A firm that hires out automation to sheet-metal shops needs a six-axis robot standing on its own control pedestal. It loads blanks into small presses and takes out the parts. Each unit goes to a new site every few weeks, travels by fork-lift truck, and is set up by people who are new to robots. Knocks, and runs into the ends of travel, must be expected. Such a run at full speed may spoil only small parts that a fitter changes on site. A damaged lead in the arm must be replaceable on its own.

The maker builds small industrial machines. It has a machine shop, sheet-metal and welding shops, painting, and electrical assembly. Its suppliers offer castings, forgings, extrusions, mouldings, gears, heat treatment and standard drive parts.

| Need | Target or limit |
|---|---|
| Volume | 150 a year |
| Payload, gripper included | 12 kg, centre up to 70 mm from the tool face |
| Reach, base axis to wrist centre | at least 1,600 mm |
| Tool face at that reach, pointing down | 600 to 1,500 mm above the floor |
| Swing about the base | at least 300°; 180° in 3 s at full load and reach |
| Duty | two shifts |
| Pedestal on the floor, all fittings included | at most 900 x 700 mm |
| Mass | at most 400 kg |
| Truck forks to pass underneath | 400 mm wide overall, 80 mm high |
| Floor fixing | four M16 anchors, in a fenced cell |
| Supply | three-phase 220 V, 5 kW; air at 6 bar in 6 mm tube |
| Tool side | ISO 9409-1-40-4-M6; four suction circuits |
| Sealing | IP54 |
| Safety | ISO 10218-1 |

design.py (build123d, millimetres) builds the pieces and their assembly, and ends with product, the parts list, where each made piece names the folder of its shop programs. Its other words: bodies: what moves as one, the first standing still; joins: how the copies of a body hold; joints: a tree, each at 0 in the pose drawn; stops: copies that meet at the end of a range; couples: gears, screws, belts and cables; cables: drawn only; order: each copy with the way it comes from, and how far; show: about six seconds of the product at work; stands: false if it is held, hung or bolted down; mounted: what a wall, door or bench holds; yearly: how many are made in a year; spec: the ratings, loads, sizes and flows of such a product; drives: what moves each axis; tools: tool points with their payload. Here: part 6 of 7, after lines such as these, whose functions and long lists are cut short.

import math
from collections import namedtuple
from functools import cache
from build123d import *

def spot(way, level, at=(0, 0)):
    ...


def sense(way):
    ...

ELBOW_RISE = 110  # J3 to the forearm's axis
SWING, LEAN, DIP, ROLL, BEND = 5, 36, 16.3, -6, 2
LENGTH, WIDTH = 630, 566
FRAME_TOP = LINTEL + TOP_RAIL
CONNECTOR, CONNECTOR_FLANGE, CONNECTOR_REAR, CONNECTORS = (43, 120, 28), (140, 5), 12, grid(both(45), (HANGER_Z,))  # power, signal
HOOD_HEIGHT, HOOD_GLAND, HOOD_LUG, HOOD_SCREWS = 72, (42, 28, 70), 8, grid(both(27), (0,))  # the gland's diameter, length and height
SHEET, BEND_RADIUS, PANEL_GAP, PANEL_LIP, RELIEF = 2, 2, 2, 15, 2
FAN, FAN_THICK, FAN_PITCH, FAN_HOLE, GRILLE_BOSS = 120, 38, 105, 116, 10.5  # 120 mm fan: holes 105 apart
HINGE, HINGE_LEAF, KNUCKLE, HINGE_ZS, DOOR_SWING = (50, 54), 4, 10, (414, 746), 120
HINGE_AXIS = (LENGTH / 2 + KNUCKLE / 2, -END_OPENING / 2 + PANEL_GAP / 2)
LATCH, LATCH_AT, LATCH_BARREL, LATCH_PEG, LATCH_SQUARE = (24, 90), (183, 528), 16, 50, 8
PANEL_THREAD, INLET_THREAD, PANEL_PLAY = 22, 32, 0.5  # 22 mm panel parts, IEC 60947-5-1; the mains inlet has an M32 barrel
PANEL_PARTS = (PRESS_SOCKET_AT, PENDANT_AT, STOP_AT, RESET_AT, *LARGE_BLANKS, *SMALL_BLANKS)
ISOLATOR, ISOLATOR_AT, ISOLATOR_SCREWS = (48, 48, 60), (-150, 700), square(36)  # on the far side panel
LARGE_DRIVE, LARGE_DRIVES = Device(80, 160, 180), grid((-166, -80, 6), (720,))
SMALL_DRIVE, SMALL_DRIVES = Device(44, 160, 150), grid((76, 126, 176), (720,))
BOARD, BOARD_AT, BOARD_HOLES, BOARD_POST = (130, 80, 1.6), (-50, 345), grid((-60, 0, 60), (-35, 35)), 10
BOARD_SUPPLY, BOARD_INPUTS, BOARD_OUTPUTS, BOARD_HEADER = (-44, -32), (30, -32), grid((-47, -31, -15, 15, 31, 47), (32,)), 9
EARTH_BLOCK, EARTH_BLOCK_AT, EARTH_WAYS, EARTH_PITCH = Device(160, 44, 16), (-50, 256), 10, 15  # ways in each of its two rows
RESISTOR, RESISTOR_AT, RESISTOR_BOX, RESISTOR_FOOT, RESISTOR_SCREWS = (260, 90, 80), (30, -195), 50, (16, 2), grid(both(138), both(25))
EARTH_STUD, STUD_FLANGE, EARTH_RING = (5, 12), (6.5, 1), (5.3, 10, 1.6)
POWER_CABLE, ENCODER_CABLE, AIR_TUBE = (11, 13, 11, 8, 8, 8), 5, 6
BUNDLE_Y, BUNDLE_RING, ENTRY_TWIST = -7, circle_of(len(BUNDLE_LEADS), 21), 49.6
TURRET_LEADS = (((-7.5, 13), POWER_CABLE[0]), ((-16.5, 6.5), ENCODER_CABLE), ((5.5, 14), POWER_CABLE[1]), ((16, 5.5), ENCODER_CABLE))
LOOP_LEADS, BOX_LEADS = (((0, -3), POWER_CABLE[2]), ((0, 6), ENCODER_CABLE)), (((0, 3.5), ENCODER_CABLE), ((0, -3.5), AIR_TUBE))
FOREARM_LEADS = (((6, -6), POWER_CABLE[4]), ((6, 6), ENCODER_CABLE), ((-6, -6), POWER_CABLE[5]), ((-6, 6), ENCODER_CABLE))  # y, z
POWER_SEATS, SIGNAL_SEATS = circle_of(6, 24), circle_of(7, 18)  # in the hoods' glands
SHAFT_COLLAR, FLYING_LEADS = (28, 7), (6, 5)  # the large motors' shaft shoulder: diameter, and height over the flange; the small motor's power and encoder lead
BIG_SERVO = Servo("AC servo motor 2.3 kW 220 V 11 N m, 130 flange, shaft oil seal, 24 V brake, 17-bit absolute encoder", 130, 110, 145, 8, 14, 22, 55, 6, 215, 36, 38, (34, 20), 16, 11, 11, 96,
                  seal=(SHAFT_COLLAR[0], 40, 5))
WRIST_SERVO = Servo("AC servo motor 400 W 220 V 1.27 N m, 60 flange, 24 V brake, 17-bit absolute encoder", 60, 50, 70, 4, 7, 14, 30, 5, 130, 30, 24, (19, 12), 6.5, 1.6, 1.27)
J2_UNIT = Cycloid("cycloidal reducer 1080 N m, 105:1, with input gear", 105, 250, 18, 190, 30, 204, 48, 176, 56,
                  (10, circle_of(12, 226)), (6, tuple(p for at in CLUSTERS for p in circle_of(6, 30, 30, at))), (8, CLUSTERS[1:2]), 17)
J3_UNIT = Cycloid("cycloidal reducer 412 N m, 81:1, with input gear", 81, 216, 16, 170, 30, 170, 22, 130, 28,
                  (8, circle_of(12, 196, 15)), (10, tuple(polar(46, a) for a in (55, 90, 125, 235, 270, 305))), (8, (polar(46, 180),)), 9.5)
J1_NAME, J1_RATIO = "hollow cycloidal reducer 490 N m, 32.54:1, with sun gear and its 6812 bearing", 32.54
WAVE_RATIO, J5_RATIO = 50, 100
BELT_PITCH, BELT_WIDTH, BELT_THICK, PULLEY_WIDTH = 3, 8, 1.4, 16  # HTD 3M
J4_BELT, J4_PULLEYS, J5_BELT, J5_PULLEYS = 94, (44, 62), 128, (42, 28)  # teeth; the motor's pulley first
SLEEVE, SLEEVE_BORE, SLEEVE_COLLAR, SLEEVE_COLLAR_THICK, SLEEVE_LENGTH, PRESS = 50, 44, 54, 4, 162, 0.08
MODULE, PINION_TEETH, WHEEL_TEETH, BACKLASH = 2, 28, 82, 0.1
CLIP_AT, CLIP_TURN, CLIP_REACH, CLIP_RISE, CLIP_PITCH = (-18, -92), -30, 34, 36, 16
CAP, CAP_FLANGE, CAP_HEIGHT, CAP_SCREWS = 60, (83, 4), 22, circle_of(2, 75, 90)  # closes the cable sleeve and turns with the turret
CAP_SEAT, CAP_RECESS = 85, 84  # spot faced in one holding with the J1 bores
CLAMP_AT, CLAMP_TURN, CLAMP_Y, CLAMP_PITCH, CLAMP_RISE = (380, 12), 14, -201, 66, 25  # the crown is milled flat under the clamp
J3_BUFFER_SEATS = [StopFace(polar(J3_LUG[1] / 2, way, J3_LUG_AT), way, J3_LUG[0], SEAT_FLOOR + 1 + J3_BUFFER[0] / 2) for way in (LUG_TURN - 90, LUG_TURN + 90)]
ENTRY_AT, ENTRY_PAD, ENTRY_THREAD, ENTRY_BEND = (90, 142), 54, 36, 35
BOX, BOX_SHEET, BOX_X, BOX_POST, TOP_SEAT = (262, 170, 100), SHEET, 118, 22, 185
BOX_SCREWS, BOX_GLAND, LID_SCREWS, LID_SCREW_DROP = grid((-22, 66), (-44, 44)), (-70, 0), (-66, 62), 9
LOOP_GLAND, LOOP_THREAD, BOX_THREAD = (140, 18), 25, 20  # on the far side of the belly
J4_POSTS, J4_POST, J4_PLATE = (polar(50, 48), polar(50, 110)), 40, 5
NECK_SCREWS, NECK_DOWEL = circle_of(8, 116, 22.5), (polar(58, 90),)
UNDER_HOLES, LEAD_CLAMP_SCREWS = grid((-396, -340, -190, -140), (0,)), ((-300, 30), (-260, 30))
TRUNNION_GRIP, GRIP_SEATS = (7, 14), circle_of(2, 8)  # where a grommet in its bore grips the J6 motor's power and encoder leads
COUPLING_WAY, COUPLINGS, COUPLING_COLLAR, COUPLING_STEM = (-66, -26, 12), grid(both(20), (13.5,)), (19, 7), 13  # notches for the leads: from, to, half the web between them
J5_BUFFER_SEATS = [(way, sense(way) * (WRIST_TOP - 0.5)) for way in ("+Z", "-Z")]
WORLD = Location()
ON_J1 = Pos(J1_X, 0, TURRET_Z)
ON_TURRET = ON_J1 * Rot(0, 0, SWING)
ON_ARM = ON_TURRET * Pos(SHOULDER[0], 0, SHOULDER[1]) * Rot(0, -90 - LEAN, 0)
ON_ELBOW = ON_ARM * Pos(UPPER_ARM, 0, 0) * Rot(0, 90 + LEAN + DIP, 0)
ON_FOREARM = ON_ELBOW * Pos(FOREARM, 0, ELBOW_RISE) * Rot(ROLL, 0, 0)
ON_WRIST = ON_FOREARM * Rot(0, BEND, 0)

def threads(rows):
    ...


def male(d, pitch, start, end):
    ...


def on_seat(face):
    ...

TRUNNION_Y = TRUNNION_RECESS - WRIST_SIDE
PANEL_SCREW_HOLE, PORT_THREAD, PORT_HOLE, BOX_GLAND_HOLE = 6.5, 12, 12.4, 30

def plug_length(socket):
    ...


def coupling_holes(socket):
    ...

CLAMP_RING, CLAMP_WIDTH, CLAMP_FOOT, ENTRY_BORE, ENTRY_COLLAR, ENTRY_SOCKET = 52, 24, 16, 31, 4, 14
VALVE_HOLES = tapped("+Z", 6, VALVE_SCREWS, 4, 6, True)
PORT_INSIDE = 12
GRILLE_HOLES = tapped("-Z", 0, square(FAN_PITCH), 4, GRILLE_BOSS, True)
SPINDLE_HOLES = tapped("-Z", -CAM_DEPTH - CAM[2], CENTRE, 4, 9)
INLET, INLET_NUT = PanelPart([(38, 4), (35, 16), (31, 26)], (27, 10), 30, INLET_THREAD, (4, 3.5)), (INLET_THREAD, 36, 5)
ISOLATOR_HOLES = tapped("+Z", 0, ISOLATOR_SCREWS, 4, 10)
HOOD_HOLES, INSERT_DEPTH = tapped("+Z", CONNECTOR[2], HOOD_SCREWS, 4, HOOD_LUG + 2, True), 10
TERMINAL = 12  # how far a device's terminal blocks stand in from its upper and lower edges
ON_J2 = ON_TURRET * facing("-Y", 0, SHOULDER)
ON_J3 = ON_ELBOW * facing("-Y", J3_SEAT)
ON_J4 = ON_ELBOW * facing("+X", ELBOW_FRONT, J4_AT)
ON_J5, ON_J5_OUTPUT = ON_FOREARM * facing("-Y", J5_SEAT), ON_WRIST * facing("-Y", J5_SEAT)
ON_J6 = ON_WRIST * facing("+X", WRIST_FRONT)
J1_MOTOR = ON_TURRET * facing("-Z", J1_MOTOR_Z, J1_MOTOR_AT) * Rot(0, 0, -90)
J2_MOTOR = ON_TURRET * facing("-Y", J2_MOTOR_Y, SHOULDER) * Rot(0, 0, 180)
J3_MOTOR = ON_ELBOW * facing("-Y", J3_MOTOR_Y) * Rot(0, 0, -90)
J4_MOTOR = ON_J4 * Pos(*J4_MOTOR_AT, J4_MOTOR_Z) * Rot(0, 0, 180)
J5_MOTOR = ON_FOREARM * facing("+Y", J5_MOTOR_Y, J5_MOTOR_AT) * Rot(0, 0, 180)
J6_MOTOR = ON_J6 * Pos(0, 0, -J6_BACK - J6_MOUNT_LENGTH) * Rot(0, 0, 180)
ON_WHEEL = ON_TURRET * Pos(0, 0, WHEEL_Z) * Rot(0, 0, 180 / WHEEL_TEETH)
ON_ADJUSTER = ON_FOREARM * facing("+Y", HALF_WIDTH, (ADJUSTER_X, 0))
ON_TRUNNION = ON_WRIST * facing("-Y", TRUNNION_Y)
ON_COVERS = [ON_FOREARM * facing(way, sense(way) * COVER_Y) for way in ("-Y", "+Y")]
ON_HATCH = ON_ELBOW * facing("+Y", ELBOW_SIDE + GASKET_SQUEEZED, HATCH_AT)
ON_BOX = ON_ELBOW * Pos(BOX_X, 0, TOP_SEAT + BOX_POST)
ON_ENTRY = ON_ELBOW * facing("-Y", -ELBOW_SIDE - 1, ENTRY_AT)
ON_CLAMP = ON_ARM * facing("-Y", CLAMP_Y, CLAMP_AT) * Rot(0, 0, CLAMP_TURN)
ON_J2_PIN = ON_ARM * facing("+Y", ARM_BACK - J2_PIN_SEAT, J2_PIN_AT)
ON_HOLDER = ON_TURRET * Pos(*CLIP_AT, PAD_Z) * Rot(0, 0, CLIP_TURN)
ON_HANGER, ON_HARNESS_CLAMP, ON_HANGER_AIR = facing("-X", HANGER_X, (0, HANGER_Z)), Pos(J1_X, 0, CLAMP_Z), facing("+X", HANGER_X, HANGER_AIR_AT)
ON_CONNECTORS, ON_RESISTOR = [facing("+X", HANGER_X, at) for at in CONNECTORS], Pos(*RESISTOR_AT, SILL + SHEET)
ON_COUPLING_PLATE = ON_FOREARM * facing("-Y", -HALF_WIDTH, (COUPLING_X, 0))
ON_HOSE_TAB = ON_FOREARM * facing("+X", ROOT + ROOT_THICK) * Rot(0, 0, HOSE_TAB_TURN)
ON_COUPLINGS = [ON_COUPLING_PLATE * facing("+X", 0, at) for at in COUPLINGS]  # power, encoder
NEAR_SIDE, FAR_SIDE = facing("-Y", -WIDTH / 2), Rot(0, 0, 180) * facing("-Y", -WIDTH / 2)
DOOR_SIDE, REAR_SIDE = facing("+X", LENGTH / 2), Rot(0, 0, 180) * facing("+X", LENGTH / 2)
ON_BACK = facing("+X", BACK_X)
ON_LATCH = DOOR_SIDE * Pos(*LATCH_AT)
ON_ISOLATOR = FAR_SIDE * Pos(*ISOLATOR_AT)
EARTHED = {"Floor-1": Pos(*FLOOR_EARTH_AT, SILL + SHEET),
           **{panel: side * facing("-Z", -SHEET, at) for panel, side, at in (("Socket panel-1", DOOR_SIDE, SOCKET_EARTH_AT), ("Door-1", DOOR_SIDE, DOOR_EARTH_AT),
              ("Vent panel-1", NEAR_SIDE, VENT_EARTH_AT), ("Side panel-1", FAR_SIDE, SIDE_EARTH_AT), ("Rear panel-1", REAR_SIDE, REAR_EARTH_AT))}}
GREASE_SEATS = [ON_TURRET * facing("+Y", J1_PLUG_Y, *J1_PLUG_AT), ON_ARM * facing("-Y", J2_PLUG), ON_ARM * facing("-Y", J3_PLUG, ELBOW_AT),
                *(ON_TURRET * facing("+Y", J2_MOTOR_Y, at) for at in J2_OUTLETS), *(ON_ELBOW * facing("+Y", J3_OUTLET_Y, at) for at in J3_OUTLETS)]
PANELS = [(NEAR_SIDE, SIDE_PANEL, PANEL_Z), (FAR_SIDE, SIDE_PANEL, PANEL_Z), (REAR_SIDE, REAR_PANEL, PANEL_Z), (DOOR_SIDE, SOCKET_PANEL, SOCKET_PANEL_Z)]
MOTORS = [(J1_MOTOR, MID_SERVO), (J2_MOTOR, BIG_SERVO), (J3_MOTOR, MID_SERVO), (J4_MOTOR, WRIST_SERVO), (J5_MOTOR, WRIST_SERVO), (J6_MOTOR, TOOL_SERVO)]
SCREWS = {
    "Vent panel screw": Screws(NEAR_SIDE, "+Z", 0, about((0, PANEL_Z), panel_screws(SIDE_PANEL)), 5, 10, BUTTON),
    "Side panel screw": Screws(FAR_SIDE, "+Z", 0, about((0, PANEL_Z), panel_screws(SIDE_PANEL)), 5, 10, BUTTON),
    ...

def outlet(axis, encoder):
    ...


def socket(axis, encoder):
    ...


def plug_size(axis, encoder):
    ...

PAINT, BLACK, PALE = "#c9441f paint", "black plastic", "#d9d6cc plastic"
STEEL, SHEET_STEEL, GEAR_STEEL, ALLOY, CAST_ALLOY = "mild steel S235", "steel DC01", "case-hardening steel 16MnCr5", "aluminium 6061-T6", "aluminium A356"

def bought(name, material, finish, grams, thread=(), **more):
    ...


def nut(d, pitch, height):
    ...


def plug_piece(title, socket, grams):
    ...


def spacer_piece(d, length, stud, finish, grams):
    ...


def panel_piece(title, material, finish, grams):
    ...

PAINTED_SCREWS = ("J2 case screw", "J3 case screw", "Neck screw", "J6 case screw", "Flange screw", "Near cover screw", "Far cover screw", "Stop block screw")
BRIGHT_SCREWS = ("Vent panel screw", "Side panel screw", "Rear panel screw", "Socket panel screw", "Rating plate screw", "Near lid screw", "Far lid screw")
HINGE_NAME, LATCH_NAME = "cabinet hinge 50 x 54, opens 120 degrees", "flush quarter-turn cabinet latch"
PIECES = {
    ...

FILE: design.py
    "J5 belt": bought(f"timing belt HTD {J5_BELT * BELT_PITCH}-3M-{BELT_WIDTH}", "rubber CR", "black rubber", 8),
    "Large motor plug": plug_piece("keyed motor power plug M30, 4 + 2 poles, 500 V 40 A", BIG_SERVO.sockets[0], 130),
    "Small motor plug": plug_piece("keyed motor power plug M15, 4 + 2 poles, 630 V 14 A", WRIST_SERVO.sockets[0], 30),
    "Large encoder plug": plug_piece("keyed encoder plug M16, 8 poles, 60 V", BIG_SERVO.sockets[1], 40),
    "Small encoder plug": plug_piece("keyed encoder plug M8, 8 poles, 30 V", WRIST_SERVO.sockets[1], 10),
    "J1 stop pad": bought("polyurethane buffer 22 x 8, M6 stud", "TPU", "#c9441f plastic", 8, male(6, 1, 0, -9)),
    "J2 stop pad": bought("solid polyurethane buffer 50 x 40, 90 Shore A, 3.5 kN a mm, M8 stud", "TPU", "black rubber", 105, male(8, 1.25, 0, -12)),
    "J2 stop sleeve": bought("polyurethane sleeve 29.5 x 38 x 22, 90 Shore A", "TPU", "#c9441f plastic", 12),
    "J3 stop pad": bought("solid polyurethane buffer 40 x 30, 90 Shore A, 3 kN a mm, M8 stud", "TPU", "#c9441f plastic", 55, male(8, 1.25, 0, -12)),
    "J5 stop pad": bought("solid polyurethane buffer 24 x 12, 90 Shore A, M6 stud", "TPU", "#c9441f plastic", 9, male(6, 1, 0, -9)),
    "Door buffer": bought("rubber buffer 15 x 15, M5 stud", "rubber NR", "black rubber", 5, male(5, 0.8, 0, -7.5)),
    "Conduit holder": bought("holder for 42 mm conduit, with a locking rib and an offset foot", "PA6", BLACK, 45),
    "Conduit clamp": bought("sliding guide for 42 mm conduit", "PA6", BLACK, 45),
    "Conduit elbow": bought("90 degree fitting M36 for 42 mm conduit, with a split ten-hole sealing insert", "PA6", BLACK, 70, male(ENTRY_THREAD, 1.5, 0, -12)),
    "Harness clamp": bought("split 14-hole cord grip with a two-screw flange", "PA6", BLACK, 55),
    **{f"{kind} connector {part}": bought(f"keyed industrial connector size 24B, {contacts}, screw locked: {title}", ALLOY, "grey paint", grams, threads(holes))
       for kind, contacts in (("Power", "36 crimp contacts and earth, 500 V 40 A"), ("Signal", "64 crimp contacts and shield, 250 V 10 A"))
       for part, title, grams, holes in (("base", "bulkhead housing with sockets", 380, HOOD_HOLES), ("hood", "hood with pins and a split M40 gland", 520, ()))},
    **{f"{kind} coupling": bought(title, "zinc", "nickel", 22, male(PORT_THREAD, 1, 0, -COUPLING_STEM) + threads(coupling_holes(plug_size(6, encoder))))
       for encoder, (kind, title) in enumerate((("Power", "keyed bulkhead power socket M15, 4 + 2 poles, 630 V 14 A"), ("Encoder", "keyed bulkhead encoder socket M8, 8 poles, 30 V")))},
    "Sleeve cap": bought("split cable entry IP54 with a face seal and a 14-hole cord grip", "PA6", BLACK, 55),
    "Lead grommet": bought("split four-hole sealing insert with cord grip, for a 30 mm bore", "rubber EPDM", "black rubber", 11),
    "Trunnion grommet": bought("split two-hole grommet with cord grip, for a 50 mm bore", "rubber EPDM", "black rubber", 15),
    **{name: bought("self-adhesive EPDM foam strip 11 x 3, from the roll", "foam", "black rubber", grams) for name, grams in (("Side seal", 14), ("Rear seal", 14), ("Door seal", 17))},
    "Core cap": bought("blanking cap for a 70 mm hole", "TPE", "#c9441f plastic", 20),
    "Key hole cap": bought("blanking cap for a 14 mm hole", "TPE", "#c9441f plastic", 2),
    "Loop gland": bought("cable gland M25 with a split two-hole insert, 11 and 5", "PA6", BLACK, 18, male(LOOP_THREAD, 1.5, 0, -8)),
    "Box gland": bought("cable gland M20 with a two-hole insert, 6 and 5", "PA6", BLACK, 12, male(BOX_THREAD, 1.5, 0, -8)),
    "Vacuum unit": bought("four-station vacuum ejector with 24 V 1 W valves and vacuum switches, IP65", ALLOY, "aluminium", 420, threads(VALVE_HOLES)),
    "Air port": bought("bulkhead push-in fitting M12 for 6 mm tube", "brass C360", "nickel", 18, male(PORT_THREAD, 1, 0, -PORT_INSIDE)),
    "Port nut": bought("bulkhead nut M12 x 1", "brass C360", "nickel", 3, nut(PORT_THREAD, 1, 4)),
    "Box spacer": spacer_piece(6, BOX_POST, 10, "zinc steel", 15),
    "J4 spacer": spacer_piece(6, J4_POST, 10, "zinc steel", 22),
    "Board spacer": spacer_piece(3, BOARD_POST, 5, "zinc steel", 2),

    "Label": bought("self-adhesive label 84 x 60", "PET", "white plastic", 2),
    "Grille": bought("filter grille 150 x 150 with mat, IP54", "ABS", PALE, 130, threads(GRILLE_HOLES)),
    "Fan": bought("fan 120 x 38, 24 V 6 W, with finger guard", "PBT-GF30", BLACK, 260),
    "Hinge fixed leaf": bought(HINGE_NAME, "zinc", "chrome", 55), "Hinge moving leaf": bought(HINGE_NAME, "zinc", "chrome", 40),
    "Latch body": bought(LATCH_NAME, "zinc", "chrome", 65, male(LATCH_BARREL, 1, 0, -12)), "Latch spindle": bought(LATCH_NAME, "zinc", "chrome", 18, threads(SPINDLE_HOLES)),
    "Latch nut": bought("lock nut M16 x 1", STEEL, "zinc steel", 5, nut(LATCH_BARREL, 1, 4)),
    "Cam washer": bought("wide washer 4.3 x 12", STEEL, "zinc steel", 0.6),
    "Mains inlet": bought("mains inlet 400 V 32 A, three phases and a leading earth on four 3.5 mm pins, M32 barrel", "zinc", "nickel", 130, male(INLET_THREAD, 1.5, 0, -12)),
    "Inlet nut": bought("lock nut M32 x 1.5", "brass C360", "nickel", 14, nut(INLET_THREAD, 1.5, INLET_NUT[2])),
    "Press socket": panel_piece("press interlock socket 24 V, 19 poles, with cap, 22 mm", "PA6", BLACK, 30),
    "Pendant socket": panel_piece("teach pendant socket 24 V, 19 poles, 22 mm", "zinc", "nickel", 35),
    "Stop button": panel_piece("latching stop button, 2 NC, 24 V 6 A, 22 mm", "PA6", BLACK, 45),
    "Reset button": panel_piece("reset push button, 1 NO, 24 V 6 A, 22 mm", "PA6", BLACK, 45),
    "Main switch": bought("three-pole switch-disconnector 400 V 32 A, 48 x 48 body, finger-safe 6 mm2 terminals, IEC 60947-3", "PA6", "grey plastic", 190, threads(ISOLATOR_HOLES)),
    "Main switch handle": bought("padlockable rotary handle 64 x 64 with its gasket, IP65", "PA6", "red plastic", 55),
    "Large blank": panel_piece("blanking plug 22 mm, head 36", "PA6", "white plastic", 6),
    "Small blank": panel_piece("blanking plug 22 mm, head 29", "PA6", "white plastic", 5),
    "Panel nut": bought("panel nut M22 x 1", "PA6", BLACK, 2, nut(PANEL_THREAD, 1, 4)),
    "Large servo drive": bought("three-phase servo drive 220 V 2.3 kW, 12 A rated, 36 A peak, 30 A brake chopper, 24 V control input, safe torque off", ALLOY, "dark grey plastic", 2100),
    "Small servo drive": bought("three-phase servo drive 220 V 400 W, 2.8 A rated, 9 A peak, 24 V control input, safe torque off", ALLOY, "dark grey plastic", 900),
    "Controller": bought("six-axis motion controller with PLC and I/O, 24 V 20 W", ALLOY, "grey paint", 800),
    "Mains filter": bought("three-phase mains filter 400 V 30 A", STEEL, "nickel", 550),
    "Braking resistor": bought("caged braking resistor 15 ohm 800 W, 10 kW for 1 s, with thermal switch", STEEL, "zinc steel", 1900),
    "Encoder battery": bought("encoder back-up pack 3.6 V, primary cells in a fused holder", "ABS", BLACK, 60),
    "Mounting rail": bought("top-hat rail EN 60715 35 x 7.5 x 360", STEEL, "zinc steel", 115),
    "Circuit breaker": bought("three-pole circuit breaker C25, 400 V", "PA6", "white plastic", 360),
    "Wrist breaker": bought("three-pole circuit breaker C10, 400 V", "PA6", "white plastic", 360),
    "Distribution block": bought("three-pole distribution block 400 V 40 A, finger safe", "PA6", "grey plastic", 150),
    "Control breaker": bought("narrow two-pole circuit breaker C4, 250 V", "PA6", "white plastic", 120),
    "Contactor": bought("three-pole contactor 400 V 32 A, mirror contact, 24 V coil", "PA6", "grey plastic", 480),
    "Safety relay": bought("configurable two-channel safety relay 24 V, with mode and reset inputs and delayed outputs", "PA6", "yellow plastic", 300),
    "Power supply": bought("power supply 220 V to 24 V 10 A 240 W", ALLOY, "aluminium", 1000),
    "Earth block": bought(f"earth terminal block, {2 * EARTH_WAYS} ways", "brass C360", "brass", 620),
    "Earth terminal": bought("earth ring terminal M5 with toothed washer", "copper", "tin", 0.8),
    "Earth stud": bought("weld stud M5 x 12, ISO 13918 PT", STEEL, "steel", 2, male(5, 0.8, 2, EARTH_STUD[1])), "Earth nut": {"bought": "ISO4032 M5"},
    "Hinge nut": {"bought": "CLINCH M4"}, "Lid nut": {"bought": "CLINCH M4"}, "Floor nut": {"bought": "CLINCH M4"}, "Rating plate nut": {"bought": "CLINCH M3"}, "Jack nut": {"bought": "ISO4035 M4"},
    "Plate washer": {"bought": "ISO7089 M16"}, "Plate nut": {"bought": "ISO4032 M16"}, "J2 carrier washer": {"bought": "ISO7089 M6"}, "J3 carrier washer": {"bought": "ISO7089 M10"},
    "Base dowel": {"bought": "ISO2338 10x20"}, "Small dowel": {"bought": "ISO2338 6x12"}, "Guard pin": {"bought": "ISO2338 4x45"},
    **{name: {"bought": f"{s.standard} M{s.d}x{s.length}", **({"finish": PAINT} if name in PAINTED_SCREWS else {"finish": "zinc steel"} if name in BRIGHT_SCREWS else {})} for name, s in SCREWS.items()},
}

# ---------------------------------------------------------------- what moves as one


def each(name, count, first=1):
    return [f"{name}-{k}" for k in range(first, first + count)]


def one(*names):
    return [f"{name}-1" for name in names]


def sets(*names):
    return [copy for name in names for copy in each(name, len(SCREWS[name].points))]


MOTOR_COPIES = [("1500 W motor", 1), ("2300 W motor", 1), ("1500 W motor", 2), ("400 W motor", 1), ("400 W motor", 2), ("150 W motor", 1)]


def motor_part(axis, part):
    return "{} {part}-{}".format(*MOTOR_COPIES[axis - 1], part=part)


def motor_case(axis):
    name, number = MOTOR_COPIES[axis - 1]
    seal = [motor_part(axis, "oil seal")] if MOTORS[axis - 1][1].seal else []
    return [motor_part(axis, part) for part in ("housing", "stator", "brake", "encoder")] + each(f"{name} bearing", 2, 2 * number - 1) + seal


def motor(axis):
    return [*motor_case(axis), motor_part(axis, "rotor")]


def motor_plugs(axis):
    return [f"{'Large' if axis < 4 else 'Small'} {kind} plug-{(axis - 1) % 3 + 1}" for kind in ("motor", "encoder")]


def mounted_motor(axis):
    return motor_case(axis) + motor_plugs(axis) * (axis < 6) + sets(f"J{axis} motor screw")


def cycloid_case(axis):
    return one(f"J{axis} reducer case", f"J{axis} reducer oil seal") + each(f"J{axis} reducer main bearing", 2)


def wave_case(axis):
    return one(f"J{axis} reducer housing", f"J{axis} reducer output bearing")


def wave_unit(axis):
    return wave_case(axis) + one(f"J{axis} reducer flexspline", f"J{axis} reducer wave generator")


def races(name):
    return one(f"{name} inner ring", f"{name} outer ring")


def earth_point(copy):
    return [f"Earth {part}-{list(EARTHED).index(copy) + 1}" for part in ("stud", "terminal", "nut")]


J2_WASHERS, J3_WASHERS = (each(f"J{axis} carrier washer", len(unit.output_screws[1])) for axis, unit in ((2, J2_UNIT), (3, J3_UNIT)))
BODIES = {
    "pedestal": one("Deck"),

    "door": [*one("Door", "Latch body", "Latch nut"), *each("Grille", 2, 2), *each("Fan", 2), *each("Hinge moving leaf", 2), *each("Hinge nut", 4), *sets("Fan screw", "Door hinge screw"),
             *each("Door corner", 4), *earth_point("Door-1")],
    "latch": one("Latch spindle", "Latch cam", "Cam washer", "Cam screw"),
    "turret": [*one("Turret", "J1 O-ring", "J2 O-ring", "Centre bearing outer ring", "Sleeve seal", "Stop pin", "Sleeve cap", "J2 stop pad", "Conduit holder", "Sealing washer"),
               *each("Motor O-ring", 2), *each("Sealing washer", 2, 4),
               *cycloid_case(1), *cycloid_case(2), *mounted_motor(1), *mounted_motor(2), *sets("J1 case screw", "J2 case screw", "Rim screw", "Cap screw", "Holder screw", "J1 grease plug", "J1 vent plug", "J2 outlet plug")],
    "J1 sun": [*one("J1 reducer sun gear", "Centre gear", "Centre bearing inner ring", "Sun bearing inner ring"), *sets("Wheel screw")],
    "J1 rotor": [motor_part(1, "rotor"), *one("Pinion", "Pinion washer", "Pinion screw")],
    "J2 rotor": [motor_part(2, "rotor"), *one("J2 reducer input gear", "J2 gear screw")],
    "upper arm": [*one("Upper arm", "J2 reducer carrier", "J3 reducer carrier", "Conduit clamp"), *each("Carrier dowel", 2, 2), *each("Core cap", 3), *each("Hub O-ring", 2), *each("Sealing washer", 2, 2),
                  *one("J2 stop pin", "J2 stop sleeve"), *each("J3 stop pad", 2), *J2_WASHERS, *J3_WASHERS, *sets("J2 carrier screw", "J3 carrier screw", "J2 grease plug", "J3 grease plug", "Clamp screw")],
    "elbow": [*one("Elbow housing", "Elbow hatch", "J3 O-ring", "Conduit elbow", "Valve box", "Box rib", "Valve box lid", "Vacuum unit", "J4 ring", "J4 motor plate", "J4 belt"), "Motor O-ring-3",
              *one("Loop gland", "Box gland", "Hatch gasket", "Jack block"), "Jack nut-2", *each("Sealing washer", 2, 6), *each("Key hole cap", 2), *each("Lid nut", 4),
              *each("Box spacer", 4), *each("Air port", 4), *each("Port nut", 4), *each("J4 spacer", 2), *cycloid_case(3), *wave_case(4), *mounted_motor(3), *mounted_motor(4),
              *sets("J3 case screw", "J4 ring screw", "J4 case screw", "J4 plate screw", "Hatch screw", "Box screw", "Valve screw", "Near lid screw", "Far lid screw"),
              *sets("J3 outlet plug", "Jack block screw", "J4 jack screw")],
    "J3 rotor": [motor_part(3, "rotor"), *one("J3 reducer input gear", "J3 gear screw")],
    "J4 rotor": [motor_part(4, "rotor"), "Pulley 44-1", "J4 driver set screw-1"],
    "J4 input": one("J4 reducer wave generator", "Pulley 62", "J4 driven set screw"),
    "forearm": [*one("Forearm", "Forearm adapter", "J4 reducer flexspline", "Cable tube", "Small dowel", "J5 motor plate", "Belt adjuster", "Jack nut", "J5 belt", "Wrist bearing outer ring", "Lead clamp", "Lead grommet"),
                *each("Cover gasket", 2), *each("Forearm cover", 2), *wave_case(5), *mounted_motor(5),
                *one("Coupling plate", "Power coupling", "Encoder coupling", "Hose tab"), *each("Port nut", 2, 7), *motor_plugs(6), *sets("Coupling plate screw", "Hose tab screw"),
                *sets("Adapter screw", "Neck screw", "J5 case screw", "J5 plate screw", "Adjuster screw", "Jack screw", "Forearm plug", "Lead clamp screw", "Near cover screw", "Far cover screw")],
    "J5 rotor": [motor_part(5, "rotor"), *one("Pulley 42", "J5 driver set screw")],
    "J5 input": ["J5 reducer wave generator-1", "Pulley 28-1", "J5 driven set screw-1"],
    "wrist": [*one("Wrist body", "J5 reducer flexspline", "Trunnion ring", "Wrist bearing inner ring", "Circlip", "Trunnion grommet", "J6 motor mount", "J6 O-ring"), *wave_case(6), *mounted_motor(6), *each("J5 stop pad", 2),
              *sets("J5 output screw", "Trunnion screw", "J6 case screw", "J6 mount screw")],
    "J6 rotor": [motor_part(6, "rotor"), *one("J6 reducer wave generator", "J6 generator screw")],
    "flange": [*one("Tool flange", "J6 reducer flexspline", "Tool rod"), *sets("Flange screw")],
}

POSTS = ["Hinge post-1", *each("Post", 3)]  # as CORNERS
LUG_POSTS = [3, 3, 0, 0, 1, 1, 2, 2, 2, 2, 3, 3, 0, 0, 1, 1, 1]
RAIL_POSTS = {"side rail-1": (3, 0), "side rail-2": (1, 2), "end rail-1": (2, 3), "end rail-2": (0, 1)}
# The frame is MIG welded in a jig; the earth studs are stud welded
WELDS = [*zip(POSTS, each("Foot", 4)), *((f"{level} {rail}", POSTS[k]) for level in ("Low", "Top") for rail, ends in RAIL_POSTS.items() for k in ends),
         *((rib, other) for rib in each("Top end rail", 2, 3) for other in each("Top side rail", 2)), ("Connector plate-1", "Top end rail-4"),
         *(("Deck-1", rail) for rail in each("Top side rail", 2) + each("Top end rail", 4)), *(("Floor-1", rail) for rail in each("Low side rail", 2) + each("Low end rail", 2)),
         *((lug, POSTS[k]) for lug, k in zip(each("Lug", 17), LUG_POSTS)), *((bar, post) for bar in each("Back bar", 2) for post in POSTS[2:]),
         *((corner, "Door-1") for corner in each("Door corner", 4)), ("Box rib-1", "Valve box-1"), *zip(each("Earth stud", len(EARTHED)), EARTHED)]
PRESSED = [("Cable sleeve-1", "Base-1"), ("Base dowel-1", "Mounting plate-1"), ("Guard pin-1", "Mounting plate-1"), ("Carrier dowel-1", "J1 reducer carrier-1"), ("Carrier dowel-2", "J2 reducer carrier-1"),
           ("Carrier dowel-3", "J3 reducer carrier-1"), ("Small dowel-1", "Forearm adapter-1"), ("Sleeve seal-1", "Turret-1"),
           ("Centre bearing inner ring-1", "Centre gear-1"), ("Wrist bearing inner ring-1", "Trunnion ring-1"), ("Trunnion grommet-1", "Trunnion ring-1"),
           ("Lead grommet-1", "Lead clamp-1"), ("J2 stop pin-1", "Upper arm-1"), ("J2 stop sleeve-1", "J2 stop pin-1"),
           *((motor_part(axis, "oil seal"), motor_part(axis, "housing")) for axis, (_, servo) in enumerate(MOTORS, 1) if servo.seal),
           *((copy, sheet) for name, sheet in (("Hinge nut", "Door-1"), ("Rating plate nut", "Vent panel-1"), ("Lid nut", "Valve box lid-1"), ("Floor nut", "Floor-1")) for copy in each(name, 4))]
CAPS = [*((cap, "Upper arm-1") for cap in each("Core cap", 3)), *((cap, "Elbow housing-1") for cap in each("Key hole cap", 2))]
PANEL_SEALS = [*each("Side seal", 2), *one("Rear seal", "Door seal")]  # as PANELS
RAIL_DEVICES = [*one("Circuit breaker", "Wrist breaker", "Control breaker", "Safety relay", "Power supply"), *each("Contactor", 2)]
JOINS = [*([*pair, "weld"] for pair in WELDS), *([*pair, "press"] for pair in PRESSED), *([device, "Mounting rail-1", "snap"] for device in RAIL_DEVICES),
         *([*pair, "snap"] for pair in CAPS), ["Circlip-1", "Trunnion ring-1", "snap"], ["Label-1", "Vent panel-1", "glue"],
         *([seal, POSTS[k], "glue"] for seal, ends in zip(PANEL_SEALS, RAIL_POSTS.values()) for k in ends)]

# ---------------------------------------------------------------- axes, gearing and drives


def point(frame, *at):
    return [round(v, 4) for v in (frame * Pos(*at)).position]


def heading(frame, way):
    step = spot(way, sense(way)) if isinstance(way, str) else Vector(way).normalized()
    return [round(v, 7) for v in (frame * Pos(step)).position - frame.position]


def hinge(name, on, moves, frame, way, **more):
    return {"name": name, "type": "hinge", "on": on, "moves": moves, "at": point(frame, 0, 0, 0), "axis": heading(frame, way), **more}


def limits(low, high, pose):
    return [round(low - pose, 1), round(high - pose, 1)]


# The axes' ranges are the controller's limits; it also keeps the tool clear of the pedestal
JOINTS = [
    hinge("J1", "pedestal", "turret", ON_J1, "+Z", range=limits(-165, 165, SWING)),
    hinge("J2", "turret", "upper arm", ON_J2, "-Z", range=limits(-70, 95, -LEAN)),
    hinge("J3", "upper arm", "elbow", ON_J3, "-Z", range=limits(-85, 75, LEAN + DIP)),
    hinge("J4", "elbow", "forearm", ON_J4, "+Z", range=limits(-180, 180, ROLL)),
    hinge("J5", "forearm", "wrist", ON_FOREARM, "+Y", range=limits(-110, 110, BEND)),
    hinge("J6", "wrist", "flange", ON_J6, "+Z", range=[-360, 360]),
    hinge("J1 sun", "turret", "J1 sun", ON_WHEEL, "+Z"),
    hinge("J1 rotor", "turret", "J1 rotor", J1_MOTOR, "-Z"),
    hinge("J2 rotor", "turret", "J2 rotor", J2_MOTOR, "-Z"),
    hinge("J3 rotor", "elbow", "J3 rotor", J3_MOTOR, "-Z"),
    hinge("J4 input", "elbow", "J4 input", ON_J4, "+Z"),
    hinge("J4 rotor", "elbow", "J4 rotor", J4_MOTOR, "+Z"),
    hinge("J5 input", "forearm", "J5 input", ON_J5, "-Z"),
    hinge("J5 rotor", "forearm", "J5 rotor", J5_MOTOR, "+Z"),
    hinge("J6 rotor", "wrist", "J6 rotor", J6_MOTOR, "+Z"),
    hinge("door", "pedestal", "door", Pos(*HINGE_AXIS, HINGE_ZS[0]), "-Z", range=[0, DOOR_SWING], after={"latch": 90}, holds_by="hand"),
    hinge("latch", "door", "latch", ON_LATCH, "+Z", range=[0, 90], holds_by=["Latch cam-1", "Lug-17"]),
]


def reducer(follows, axis, ratio, first, second):
    return {"follows": follows, "drive": f"J{axis}", "ratio": ratio, "between": one(f"J{axis} reducer {first}", f"J{axis} reducer {second}"), "unit": True}


COUPLES = [
    reducer("J1 sun", 1, -J1_RATIO, "sun gear", "carrier"),
    {"follows": "J1 rotor", "drive": "J1 sun", "ratio": -WHEEL_TEETH / PINION_TEETH, "between": one("Pinion", "Centre gear")},
    reducer("J2 rotor", 2, J2_UNIT.ratio, "input gear", "carrier"),
    reducer("J3 rotor", 3, -J3_UNIT.ratio, "input gear", "carrier"),
    reducer("J4 input", 4, -WAVE_RATIO, "wave generator", "flexspline"),
    {"follows": "J4 rotor", "drive": "J4 input", "between": ["Pulley 44-1", "Pulley 62-1"], "belt": "J4 belt-1"},
    reducer("J5 input", 5, -J5_RATIO, "wave generator", "flexspline"),
    {"follows": "J5 rotor", "drive": "J5 input", "between": ["Pulley 42-1", "Pulley 28-1"], "belt": "J5 belt-1"},
    reducer("J6 rotor", 6, -WAVE_RATIO, "wave generator", "flexspline"),
]
# Ratio and efficiency from motor to axis; the reducer's rated and peak N m; the controller's limit in degrees a second
GEARING = [(J1_RATIO * WHEEL_TEETH / PINION_TEETH, 0.78, 490, 1225, 190), (J2_UNIT.ratio, 0.8, 1080, 2700, 173), (J3_UNIT.ratio, 0.8, 412, 1030, 223),
           (WAVE_RATIO * J4_PULLEYS[1] / J4_PULLEYS[0], 0.7, 76, 216, 254), (J5_RATIO * J5_PULLEYS[1] / J5_PULLEYS[0], 0.65, 52, 107, 270), (WAVE_RATIO, 0.75, 21, 44, 342)]
# J1's bearings allow 1764 N m of tilt, and twice that in an emergency stop. At full reach with 12 kg they bear 1040 N m at rest.
# The controller sums the tilt of weight, acceleration and swing of all axes along each move, and slows the move to keep it under 1700 N m.
# In the worst pose that leaves J1 alone 180 deg/s, J2 alone 4 rad/s2, J3 alone 8 rad/s2; or J1 120 deg/s and 3 rad/s2 together with 60 deg/s and 2 rad/s2 on J2 and J3.
MOTOR_RPM, OVERLOAD = 3000, 2.5
# Each axis gets the lesser of what its reducer bears and what its motor gives through the gearing
RATINGS = [(min(rated, round(servo.torque * ratio * share)), min(peak, round(OVERLOAD * servo.torque * ratio * share)), min(speed, round(6 * MOTOR_RPM / ratio)))
           for (_, servo), (ratio, share, rated, peak, speed) in zip(MOTORS, GEARING)]
DRIVES = [{"joint": f"J{axis}", "by": [motor_part(axis, "stator"), motor_part(axis, "rotor")], "rated": rated, "peak": peak, "speed": speed, "brake": True}
          for axis, (rated, peak, speed) in enumerate(RATINGS, 1)]

# ---------------------------------------------------------------- order of assembly


def put(copies, frame=WORLD, way="+Z", travel=60):
    return {"put": [copies] if isinstance(copies, str) else copies, "from": heading(frame, way), "travel": travel}


def fit(name, travel=0):
    s = SCREWS[name]
    return put(sets(name), s.frame, s.way, travel or s.length + 30)


def group(name, first, *steps):
    return {"group": name, "steps": [{"put": [first] if isinstance(first, str) else first}, *steps]}


def plug_in(axis, travel=30):
    return put(motor_plugs(axis), socket(axis, False), "+Z", travel)


def lead_in(copies, frame, *steps):
    return {"put": [copies] if isinstance(copies, str) else copies, "path": [[round(v, 4) for v in (frame * Pos(*step)).position - frame.position] for step in steps]}


def earthing(copy):
    return [put(part, EARTHED[copy], travel=20) for part in earth_point(copy)]


FRAME_STEPS = [
    {"put": each("Foot", 4)}, put(POSTS), put(each("Low side rail", 2) + each("Low end rail", 2), travel=FRAME_TOP),
    group("floor", "Floor-1", put(each("Floor nut", 4), way="-Z", travel=20)), put("@floor", travel=FRAME_TOP),
    put(each("Back bar", 2), way="-X", travel=100), put(each("Top side rail", 2) + each("Top end rail", 2)), put(each("Top end rail", 2, 3)),
    lead_in("Connector plate-1", WORLD, (0, 0, -60), (0, -WIDTH, 0)), put("Deck-1"),
    *(put(each("Lug", 4, 4 * k + 1), side) for k, (side, _, _) in enumerate(PANELS)), put("Lug-17", DOOR_SIDE),
    *earthing("Floor-1"), put("Door buffer-1", DOOR_SIDE),
]
CONTROL_STEPS = [
    group("controls", "Back plate-1",
          put([*each("Large servo drive", 3), *each("Small servo drive", 3), *one("Controller", "Mains filter", "Encoder battery", "Mounting rail", "Earth block", "Distribution block")], ON_BACK),
          put(each("Board spacer", len(BOARD_HOLES)), ON_BACK), fit("Device screw", 200), fit("Rail screw", 200),
          put("Brake board-1", ON_BACK, travel=200), fit("Board screw", 200), put(RAIL_DEVICES, ON_BACK, travel=200)),
    lead_in("@controls", WORLD, (30, 0, 0), (0, -WIDTH, 0)), fit("Back plate screw", 300),
    lead_in("Braking resistor-1", WORLD, (0, 0, 10), (0, -WIDTH / 2, 0)), fit("Resistor screw", 100),
    put([*one("Power connector base", "Signal connector base"), "Air port-6"], way="+X", travel=LENGTH / 2), fit("Connector screw", 60), lead_in("Port nut-6", WORLD, (-40, 0, 0), (0, WIDTH, 0)),
]
BASE_STEPS = [
    group("J1 reducer", cycloid_case(1) + one("J1 reducer carrier", "J1 reducer sun gear") + races("Sun bearing"), put("Carrier dowel-1", way="-Z"),
          put("J1 O-ring-1", travel=80), put("Centre gear-1"), fit("Wheel screw"), put(races("Centre bearing"))),
    group("plate", "Mounting plate-1", put(["Base dowel-1", "Guard pin-1", "Stop block-1", *each("Low guard post", 2), *each("High guard post", 2)]), fit("Stop block screw"),
          put("J1 stop pad-1", way="-Y", travel=20), put("J1 stop pad-2", way="+Y", travel=20), put(each("Guard rail", 2)), fit("Low guard screw"), fit("High guard screw")),
    group("drum", "Base-1", put("Base O-ring-1"), fit("J1 drain plug")),
    group("base", "Turret-1", put("Sleeve seal-1", way="-Z", travel=100), put("@J1 reducer", way="-Z", travel=100), fit("J1 case screw"),
          put("@drum", way="-Z", travel=80), put("Stop pin-1", way="-Z"), fit("J1 carrier screw"), put("Cable sleeve-1", way="-Z", travel=SLEEVE_LENGTH + 20),
          put("@plate", way="-Z", travel=80), fit("Base screw"), put(one("J2 stop pad", "Conduit holder", "Sleeve cap"), travel=40), fit("Holder screw"), fit("Cap screw"),
          put("Sealing washer-1", GREASE_SEATS[0]), fit("J1 grease plug"), fit("J1 vent plug"), put(each("Sealing washer", 2, 4), GREASE_SEATS[3]), fit("J2 outlet plug")),
    put("@base"), fit("Plate bolt"), put(each("Plate washer", 4), way="-Z"), put(each("Plate nut", 4), way="-Z"),
    group("J1 motor", motor(1), put("Motor O-ring-1", J1_MOTOR), put("Pinion-1", J1_MOTOR), put("Pinion washer-1", J1_MOTOR), fit("Pinion screw")),
    put("@J1 motor", travel=100), fit("J1 motor screw", 200), plug_in(1),
]
SHOULDER_STEPS = [
    group("J2 reducer", cycloid_case(2) + one("J2 reducer carrier"), put("J2 O-ring-1", ON_J2, "-Z", 80), put("Carrier dowel-2", ON_J2)),
    put("@J2 reducer", ON_J2, travel=250), fit("J2 case screw"), fit("Rim screw"),
    group("J2 motor", motor(2), put(["Motor O-ring-2", "J2 reducer input gear-1"], J2_MOTOR), fit("J2 gear screw")),
    put("@J2 motor", J2_MOTOR, "-Z", 140), fit("J2 motor screw", 220), plug_in(2),
    group("upper arm", "Upper arm-1", put(each("Core cap", 3) + each("Hub O-ring", 2), ON_ARM, "+Y"),
          *(put(pad, ON_ARM * on_seat(seat), travel=20) for pad, seat in zip(each("J3 stop pad", 2), J3_BUFFER_SEATS)),
          put("J2 stop pin-1", ON_J2_PIN, travel=70), put("J2 stop sleeve-1", ON_J2_PIN)),
    put("@upper arm", ON_J2, travel=100), put(J2_WASHERS, ON_J2, travel=70), fit("J2 carrier screw", 130),
    put(each("Sealing washer", 2, 2), GREASE_SEATS[1]), fit("J2 grease plug"), put("Conduit clamp-1", ON_CLAMP), fit("Clamp screw"),
]
ELBOW_STEPS = [
    group("J3 reducer", cycloid_case(3) + one("J3 reducer carrier"), put("J3 O-ring-1", ON_J3, "-Z", 80), put("Carrier dowel-3", ON_J3)),
    group("J3 motor", motor(3), put(["Motor O-ring-3", "J3 reducer input gear-1"], J3_MOTOR), fit("J3 gear screw")),
    group("J4 ring", "J4 ring-1", put(each("J4 spacer", 2), ON_J4, "-Z")),
    group("J4 reducer", wave_unit(4), put("Pulley 62-1", ON_J4, "-Z"), fit("J4 driven set screw")),
    group("J4 plate", "J4 motor plate-1", put("Jack block-1", ON_J4), fit("Jack block screw")),
    group("J4 motor", motor(4), put("@J4 plate", J4_MOTOR), fit("J4 motor screw", 140), put("Pulley 44-1", J4_MOTOR), fit("J4 driver set screw"), plug_in(4)),
    group("adapter", "Forearm adapter-1", put("Cable tube-1", ON_J4, "-Z"), put("Small dowel-1", ON_J4)),
    group("elbow", "Elbow housing-1", put("@J3 reducer", ON_J3, travel=100), fit("J3 case screw"), put(each("Sealing washer", 2, 6), GREASE_SEATS[5], travel=90), fit("J3 outlet plug", 90),
          put("@J3 motor", J3_MOTOR, "-Z", 180), fit("J3 motor screw", 200), plug_in(3),
          put("@J4 ring", ON_J4, travel=100), fit("J4 ring screw"), put("@J4 reducer", ON_J4, travel=120), fit("J4 case screw"),
          lead_in("@J4 motor", ON_ELBOW, (-4, 0, 0), (0, 170, 0)), {"put": ["J4 belt-1"], "in_place": "wound"},
          fit("J4 plate screw", 250), put(each("Key hole cap", 2), ON_ELBOW, "-X"),
          put("Jack nut-2", ON_J4, "+X", 40), fit("J4 jack screw"),
          put("@adapter", ON_J4, travel=130), fit("Adapter screw"), put("Hatch gasket-1", ON_HATCH), put("Elbow hatch-1", ON_HATCH), fit("Hatch screw"),
          put("Conduit elbow-1", ON_ENTRY), put("Loop gland-1", ON_ELBOW, "+Y"), put(["Box gland-1", *each("Box spacer", 4)], ON_BOX)),
    put("@elbow", ON_J3, "-Z", 100), put(J3_WASHERS, ON_J3, travel=60), fit("J3 carrier screw", 110), fit("J3 grease plug", 50),
    group("valve box", "Valve box-1", put("Box rib-1", ON_BOX, "-Z"), put("Vacuum unit-1", ON_BOX, travel=120), fit("Valve screw"), put(each("Air port", 4), ON_BOX, "+X"), put(each("Port nut", 4), ON_BOX, "-X", 20)),
    group("lid", "Valve box lid-1", put(each("Lid nut", 2), ON_BOX, "+Y", 20), put(each("Lid nut", 2, 3), ON_BOX, "-Y", 20)),
    put("@valve box", ON_BOX), fit("Box screw", 120), put("@lid", ON_BOX), fit("Near lid screw"), fit("Far lid screw"),
]
WRIST_STEPS = [
    group("J5 motor", motor(5), put("J5 motor plate-1", J5_MOTOR), fit("J5 motor screw", 140), put("Pulley 42-1", J5_MOTOR), fit("J5 driver set screw")),
    group("J6 reducer", wave_unit(6), put("J6 O-ring-1", ON_J6, "-Z"), put("J6 motor mount-1", ON_J6, "-Z"), fit("J6 mount screw"), put(motor(6), ON_J6, "-Z"), fit("J6 motor screw", 140),
          fit("J6 generator screw")),
    group("couplings", "Coupling plate-1", put(one("Power coupling", "Encoder coupling"), ON_COUPLINGS[0], travel=30), put(each("Port nut", 2, 7), ON_COUPLINGS[0], "-Z", 20)),
    group("lead clamp", "Lead clamp-1", put("Lead grommet-1", ON_FOREARM, "+X", 30)),
    group("forearm", "Forearm-1", lead_in("@lead clamp", ON_FOREARM, (0, 0, 14), (40, 0, 0), (0, -130, 0)), fit("Lead clamp screw"),
          put("Wrist body-1", ON_FOREARM, "+X", 180), put(wave_unit(5), ON_J5, "-Z"), fit("J5 case screw"), fit("J5 output screw", 130),
          put("Trunnion ring-1", ON_TRUNNION), put(races("Wrist bearing"), ON_TRUNNION), fit("Trunnion screw"), put("Circlip-1", ON_TRUNNION),  # the bearing centres the ring
          put("@J6 reducer", ON_J6, travel=180), fit("J6 case screw"), put("Trunnion grommet-1", ON_TRUNNION),  # the flying leads go ahead, out through the ring
          *(put(f"J5 stop pad-{k}", ON_WRIST, way, 20) for k, (way, _) in enumerate(J5_BUFFER_SEATS, 1)),
          put("Pulley 28-1", ON_J5, "-Z"), fit("J5 driven set screw"), put("@J5 motor", J5_MOTOR, travel=160), {"put": ["J5 belt-1"], "in_place": "wound"}, fit("J5 plate screw"),
          put("Belt adjuster-1", ON_ADJUSTER), fit("Adjuster screw"), fit("Jack screw", 45), put("Jack nut-1", ON_FOREARM, "+X", 12), plug_in(5), fit("Forearm plug"),
          put("@couplings", ON_COUPLING_PLATE), fit("Coupling plate screw"), plug_in(6, 12)),
    put("@forearm", ON_J4), *(lead_in(screw, ON_FOREARM, (40, 0, 0), (0, *at)) for screw, at in zip(sets("Neck screw"), NECK_SCREWS)),
    put("Hose tab-1", ON_HOSE_TAB, travel=20), fit("Hose tab screw"),
    *(put(f"{name}-{k}", frame) for k, frame in enumerate(ON_COVERS, 1) for name in ("Cover gasket", "Forearm cover")), fit("Near cover screw"), fit("Far cover screw"),
    put("Tool flange-1", ON_J6), fit("Flange screw"), put("Tool rod-1", ON_J6),
]
PANEL_STEPS = [
    lead_in("Harness clamp-1", WORLD, (0, 0, 10), (0, -WIDTH, 0)), fit("Harness clamp screw"),
    put(one("Power connector hood", "Signal connector hood"), way="+X", travel=LENGTH / 2), fit("Hood screw", 100),
    group("socket panel", "Socket panel-1", *earthing("Socket panel-1"),
          put([*one("Mains inlet", "Press socket", "Pendant socket", "Stop button", "Reset button"), *each("Large blank", 2), *each("Small blank", 3)], DOOR_SIDE),
          put(["Inlet nut-1", *each("Panel nut", len(PANEL_PARTS))], DOOR_SIDE, "-Z")),
    group("vent panel", "Vent panel-1", *earthing("Vent panel-1"), put(each("Rating plate nut", 4), NEAR_SIDE, "-Z"),
          put(one("Grille", "Rating plate", "Label"), NEAR_SIDE), fit("Grille screw"), fit("Rating plate screw")),
    group("side panel", "Side panel-1", *earthing("Side panel-1"), put("Main switch-1", FAR_SIDE, "-Z"), put("Main switch handle-1", FAR_SIDE), fit("Main switch screw")),
    group("rear panel", "Rear panel-1", *earthing("Rear panel-1"), put("Air port-5", REAR_SIDE), put("Port nut-5", REAR_SIDE, "-Z")),
    group("door", "Door-1", put(each("Door corner", 4), DOOR_SIDE, travel=20), *earthing("Door-1"), put(each("Hinge nut", 4), DOOR_SIDE, "-Z"),
          put([*each("Grille", 2, 2), "Latch body-1", "Latch spindle-1"], DOOR_SIDE), put([*each("Fan", 2), "Latch nut-1"], DOOR_SIDE, "-Z"), fit("Fan screw"),
          put(each("Hinge fixed leaf", 2) + each("Hinge moving leaf", 2), DOOR_SIDE), fit("Door hinge screw")),
    *(put(seal, side) for seal, (side, _, _) in zip(PANEL_SEALS, PANELS)),
    put("@socket panel", DOOR_SIDE), fit("Socket panel screw"), put("@door", DOOR_SIDE), fit("Post hinge screw"),
    *(lead_in(copy, ON_LATCH, (0, 0, -150), (200, 0, 0)) for copy in one("Latch cam", "Cam washer", "Cam screw")),
    put("@rear panel", REAR_SIDE), fit("Rear panel screw"), put("@side panel", FAR_SIDE), fit("Side panel screw"), put("@vent panel", NEAR_SIDE), fit("Vent panel screw"),
]

# ---------------------------------------------------------------- cables


def on(body, frame, *points):
    return [(body, (frame * Pos(*at)).position) for at in points]


def bent(corners, radius):
    """Stations (body, place, direction) along straight runs that arcs join."""
    places = [place for _, place in corners]
    runs = [b - a for a, b in zip(places, places[1:])]
    halves = [0, *(math.radians(a.get_angle(b)) / 2 for a, b in zip(runs, runs[1:])), 0]
    fits = [0.99 * run.length / max(math.tan(a) + math.tan(b), 0.001) for run, a, b in zip(runs, halves, halves[1:])]
    stations = [(*corners[0], runs[0].normalized())]
    for k, (body, place) in enumerate(corners[1:-1]):
        before, after = runs[k].normalized(), runs[k + 1].normalized()
        half = halves[k + 1]
        lead = min(radius, *fits[k:k + 2]) * math.tan(half)
        middle = [(body, place + (after - before).normalized() * lead * math.tan(half / 2), (before + after).normalized())] * (half > 0.25) if half else []
        stations += [(body, place - before * lead, before), *middle, (body, place + after * lead, after)] if lead > 0.5 else [(body, place, after)]
    stations.append((*corners[-1], runs[-1].normalized()))
    return [stations[0], *(s for s, t in zip(stations[1:], stations[2:]) if min((s[1] - t[1]).length, (s[1] - places[0]).length) > 2), stations[-1]]


def beside(stations, seat):
    """The way of one cable in a bundle that starts upward."""
    offset, way, out = Vector(seat).rotate(Axis.Z, SWING), stations[0][2], []
    for body, place, new in stations:
        offset -= (way + new) * (offset.dot(new) / (1 + way.dot(new)))
        way = new
        out.append((body, place + offset, way))
    return out


def cable(d, finish, stations):
    return {"d": d, "finish": finish, "through": [[body, [round(v, 2) for v in place], [round(v, 4) for v in way]] for body, place, way in stations]}


def inside(*points):
    return on("pedestal", WORLD, *points)


def terminal(device, at, row, across=0, lead=35):
    """A terminal on a device's upper (1) or lower (-1) block, and the corner in front of it."""
    u, v = at[0] + across, at[1] + row * (device.height / 2 - TERMINAL)
    return on("pedestal", ON_BACK, (u, v, device.depth), (u, v, device.depth + lead))


def behind(part, at, across=0, lead=35):
    return on("pedestal", DOOR_SIDE, (at[0] + across, at[1], -part.behind), (at[0] + across, at[1], -part.behind - lead))


def board_terminal(at, lead=150):
    return on("pedestal", ON_BACK * Pos(*BOARD_AT), (*at, BOARD_POST + BOARD[2] + BOARD_HEADER), (*at, lead))


def wire(d, finish, start, end, *between):
    return cable(d, finish, bent([*start, *between, *end[::-1]], 8 * d))


def at_plug(axis, encoder, lead):
    length = plug_length(plug_size(axis, encoder))
    return on(("turret", "turret", "elbow", "elbow", "forearm", "forearm")[axis - 1], socket(axis, encoder), (0, 0, length + lead), (0, 0, length))


DRIVE_PLACES = [(LARGE_DRIVE, at) for at in LARGE_DRIVES] + [(SMALL_DRIVE, at) for at in SMALL_DRIVES]
SHEATH, MAINS, CONTROL, BUS, EARTH, AIR = "black rubber", "grey plastic", "blue plastic", "#6a3d9a plastic", "green plastic", "black plastic"
WRIST_BEND = 3.2  # diameters
# The J6 leads leave the wrist beside the J5 axis, whose travel draws 6 mm from their slack: the radius and plane of their wave, and its corners as x and z
OUTLET_LEAD, SLACK_BEND, SLACK_Y, SLACK_WAVE = 7, 26, -82, ((-42, 36), (-108, 3), (-162, 21))
HANGING_LOOP, WRAP = 585, 34  # below the harness clamp the leads turn up to their hoods; above it they share J1's twist over 480 mm
ON_HOLDER_RING, ON_CLAMP_RING = ON_HOLDER * Pos(0, -CLIP_REACH, CLIP_RISE), ON_CLAMP * Pos(0, 0, CLAMP_RISE + 1)
ENTRY_HEIGHT = ENTRY_COLLAR + ENTRY_BEND
CONDUIT_WAY = bent([*on("turret", ON_HOLDER_RING, (-14, 0, 0), (90, 0, 0)), *on("turret", ON_TURRET, (148, -220, 152)), *on("upper arm", ON_ARM, (127, -218, -46)),
                    *on("upper arm", ON_CLAMP_RING, (-59, 0, 0), (58, 0, 0)), *on("upper arm", ON_ARM, (716, -177, 130), (850, -165, 9)),
                    *on("elbow", ON_ENTRY, (-92, 0, ENTRY_HEIGHT), (-ENTRY_BEND - 1, 0, ENTRY_HEIGHT))], 500)
TURRET_LOOP = bent([*on("turret", ON_TURRET, (0, BUNDLE_Y, CAP_SEAT), (0, BUNDLE_Y, 230), (-76, -57, 228), (-196, -58, 230), (-196, -58, 134), (-160, -108, 122)),
                    *on("turret", ON_HOLDER_RING, (-55, 0, 0), (-14, 0, 0))], 44)
TRUNK = [*TURRET_LOOP[:-1], *CONDUIT_WAY[:-1], *bent(on("elbow", ON_ENTRY, (-ENTRY_BEND - 1, 0, ENTRY_HEIGHT), (0, 0, ENTRY_HEIGHT), (0, 0, -13)), ENTRY_BEND)]


def hood_entry(signal, k):
    (u, w), (_, reach, rise) = (POWER_SEATS, SIGNAL_SEATS)[signal][k], HOOD_GLAND
    return on("pedestal", ON_CONNECTORS[signal], *((u, -CONNECTOR[1] / 2 - reach - lead, rise + w) for lead in (0, 20)))


def base_contact(signal, row, lead):
    """Behind a connector's base; its rows are counted from the middle up."""
    return on("pedestal", ON_CONNECTORS[signal], *((0, 14 * row, -CONNECTOR_REAR - step) for step in (0, lead)))


def harness(d, finish, source, middle, *corners, first=18, hang=HANGING_LOOP, bend=12):
    """From a plug on the connector plate, round a loop, up through the harness clamp, along the middle stations, and on round the corners."""
    (body, head, way), (_, start), seat = middle[-1], source[-1], (ON_TURRET.inverse() * Pos(middle[0][1])).position
    foot, top = on("pedestal", ON_HARNESS_CLAMP, *((seat.X, seat.Y, z) for z in (0, CAP_HEIGHT)))
    rise = bent([*source, *inside((start.X, start.Y, hang), (foot[1].X, foot[1].Y, hang)), foot, top], 8 * d)
    return cable(d, finish, rise + middle + bent([(body, head), (body, head + way * first), *corners], bend * d)[1:])


def lead_size(axis, encoder):
    return ENCODER_CABLE if encoder else POWER_CABLE[axis - 1]


def motor_lead(axis, encoder, middle, *corners, first=18, lead=24, bend=12):
    end = on("forearm", ON_COUPLINGS[encoder], (0, 0, -COUPLING_STEM - lead), (0, 0, -COUPLING_STEM)) if axis == 6 else at_plug(axis, encoder, lead)
    return harness(lead_size(axis, encoder), SHEATH, hood_entry(encoder, axis - 1), middle, *corners, *end, first=first, hang=HANGING_LOOP + 12 - 4 * axis, bend=bend)


def drive_lead(axis, encoder, row, lead, *between):
    """From a connector's base to a drive."""
    d, (device, at) = lead_size(axis, encoder), DRIVE_PLACES[axis - 1]
    return wire(d, SHEATH, base_contact(encoder, row, lead), terminal(device, at, 1, 8 if encoder else -8, LARGE_DRIVE.depth + 3 * d + 1 - device.depth), *inside(*between))


def flying_lead(encoder):
    """From the J6 motor in to the J5 axis, out through the trunnion ring, and in a slack wave under the near cover to its coupling."""
    d, side, (inner, outer) = FLYING_LEADS[encoder], math.copysign(1, COUPLINGS[encoder][0]), TRUNNION_GRIP
    along = lambda body, *levels: on(body, ON_TRUNNION, *((*GRIP_SEATS[encoder], z) for z in levels))
    fixed = [*on("wrist", outlet(6, encoder), (0, 0, 0), (0, 0, OUTLET_LEAD)), *along("wrist", inner - OUTLET_LEAD, outer)]
    slack = [fixed[-1], *along("forearm", TRUNNION_Y - SLACK_Y), *on("forearm", ON_FOREARM, *((x, SLACK_Y, side * z) for x, z in SLACK_WAVE)), *at_plug(6, encoder, 12)]
    return cable(d, SHEATH, bent(fixed, WRIST_BEND * d) + bent(slack, SLACK_BEND)[1:])


def up_sleeve(lead):
    at, _ = TURRET_LEADS[lead]
    return bent(on("turret", ON_TURRET, (*at, CAP_SEAT), (*at, CAP_SEAT + CAP_HEIGHT + 3)), 0)


def in_trunk(seat):
    return beside(TRUNK, BUNDLE_RING[seat])


def through_j4(lead):
    """Along J4's tube and through the forearm's clamp."""
    (y, z), _ = FOREARM_LEADS[lead]
    return [*on("elbow", ON_ELBOW, (112, y - 10, ELBOW_RISE + z + 6), (150, y, ELBOW_RISE + z)), *on("forearm", ON_FOREARM, (-400, y, z), (LEAD_CLAMP_SCREWS[0][0] + (28 if lead < 2 else 35), y, z))]

def in_box(*points):
    return on("elbow", ON_BOX, *points)


def to_valves(lead):
    (_, y), _ = BOX_LEADS[lead]
    return in_box(*((BOX_GLAND[0], y, z) for z in (-66, 0, VALVE_PORT_Z)), (VALVE_REAR, y, VALVE_PORT_Z))


def door_fan(at):
    return on("door", DOOR_SIDE, *((at[0] - FAN / 2 + 4, at[1] - 20, -SHEET - FAN_THICK - lead) for lead in (0, 30)))


def over_hinge(k):
    """A hanging loop, which gives the door its swing."""
    return inside((205 - 8 * k, -205, 600), (205 - 8 * k, -205, 440 - 8 * k), (280, -205 + 8 * k, 440 - 8 * k))


def earth_way(k, lead):
    return terminal(EARTH_BLOCK, EARTH_BLOCK_AT, 2 * (k // EARTH_WAYS) - 1, EARTH_PITCH * (k % EARTH_WAYS - (EARTH_WAYS - 1) / 2), lead)


def earth_to(k, device, at, row, across, depth=200):
    """From a way of the earth block to a device's own earth terminal."""
    return wire(4, EARTH, earth_way(k, depth - EARTH_BLOCK.depth), terminal(device, at, row, across, depth - device.depth))


def resistor_terminal(k):
    return on("pedestal", ON_RESISTOR, *((10 + 15 * k - RESISTOR[0] / 2, RESISTOR[1] / 2 + lead, RESISTOR[2] / 2) for lead in (0, 25)))


def isolator_terminal(row, lead):
    return on("pedestal", ON_ISOLATOR, *((0, 14 * row, -SHEET - ISOLATOR[2] - step) for step in (0, lead)))
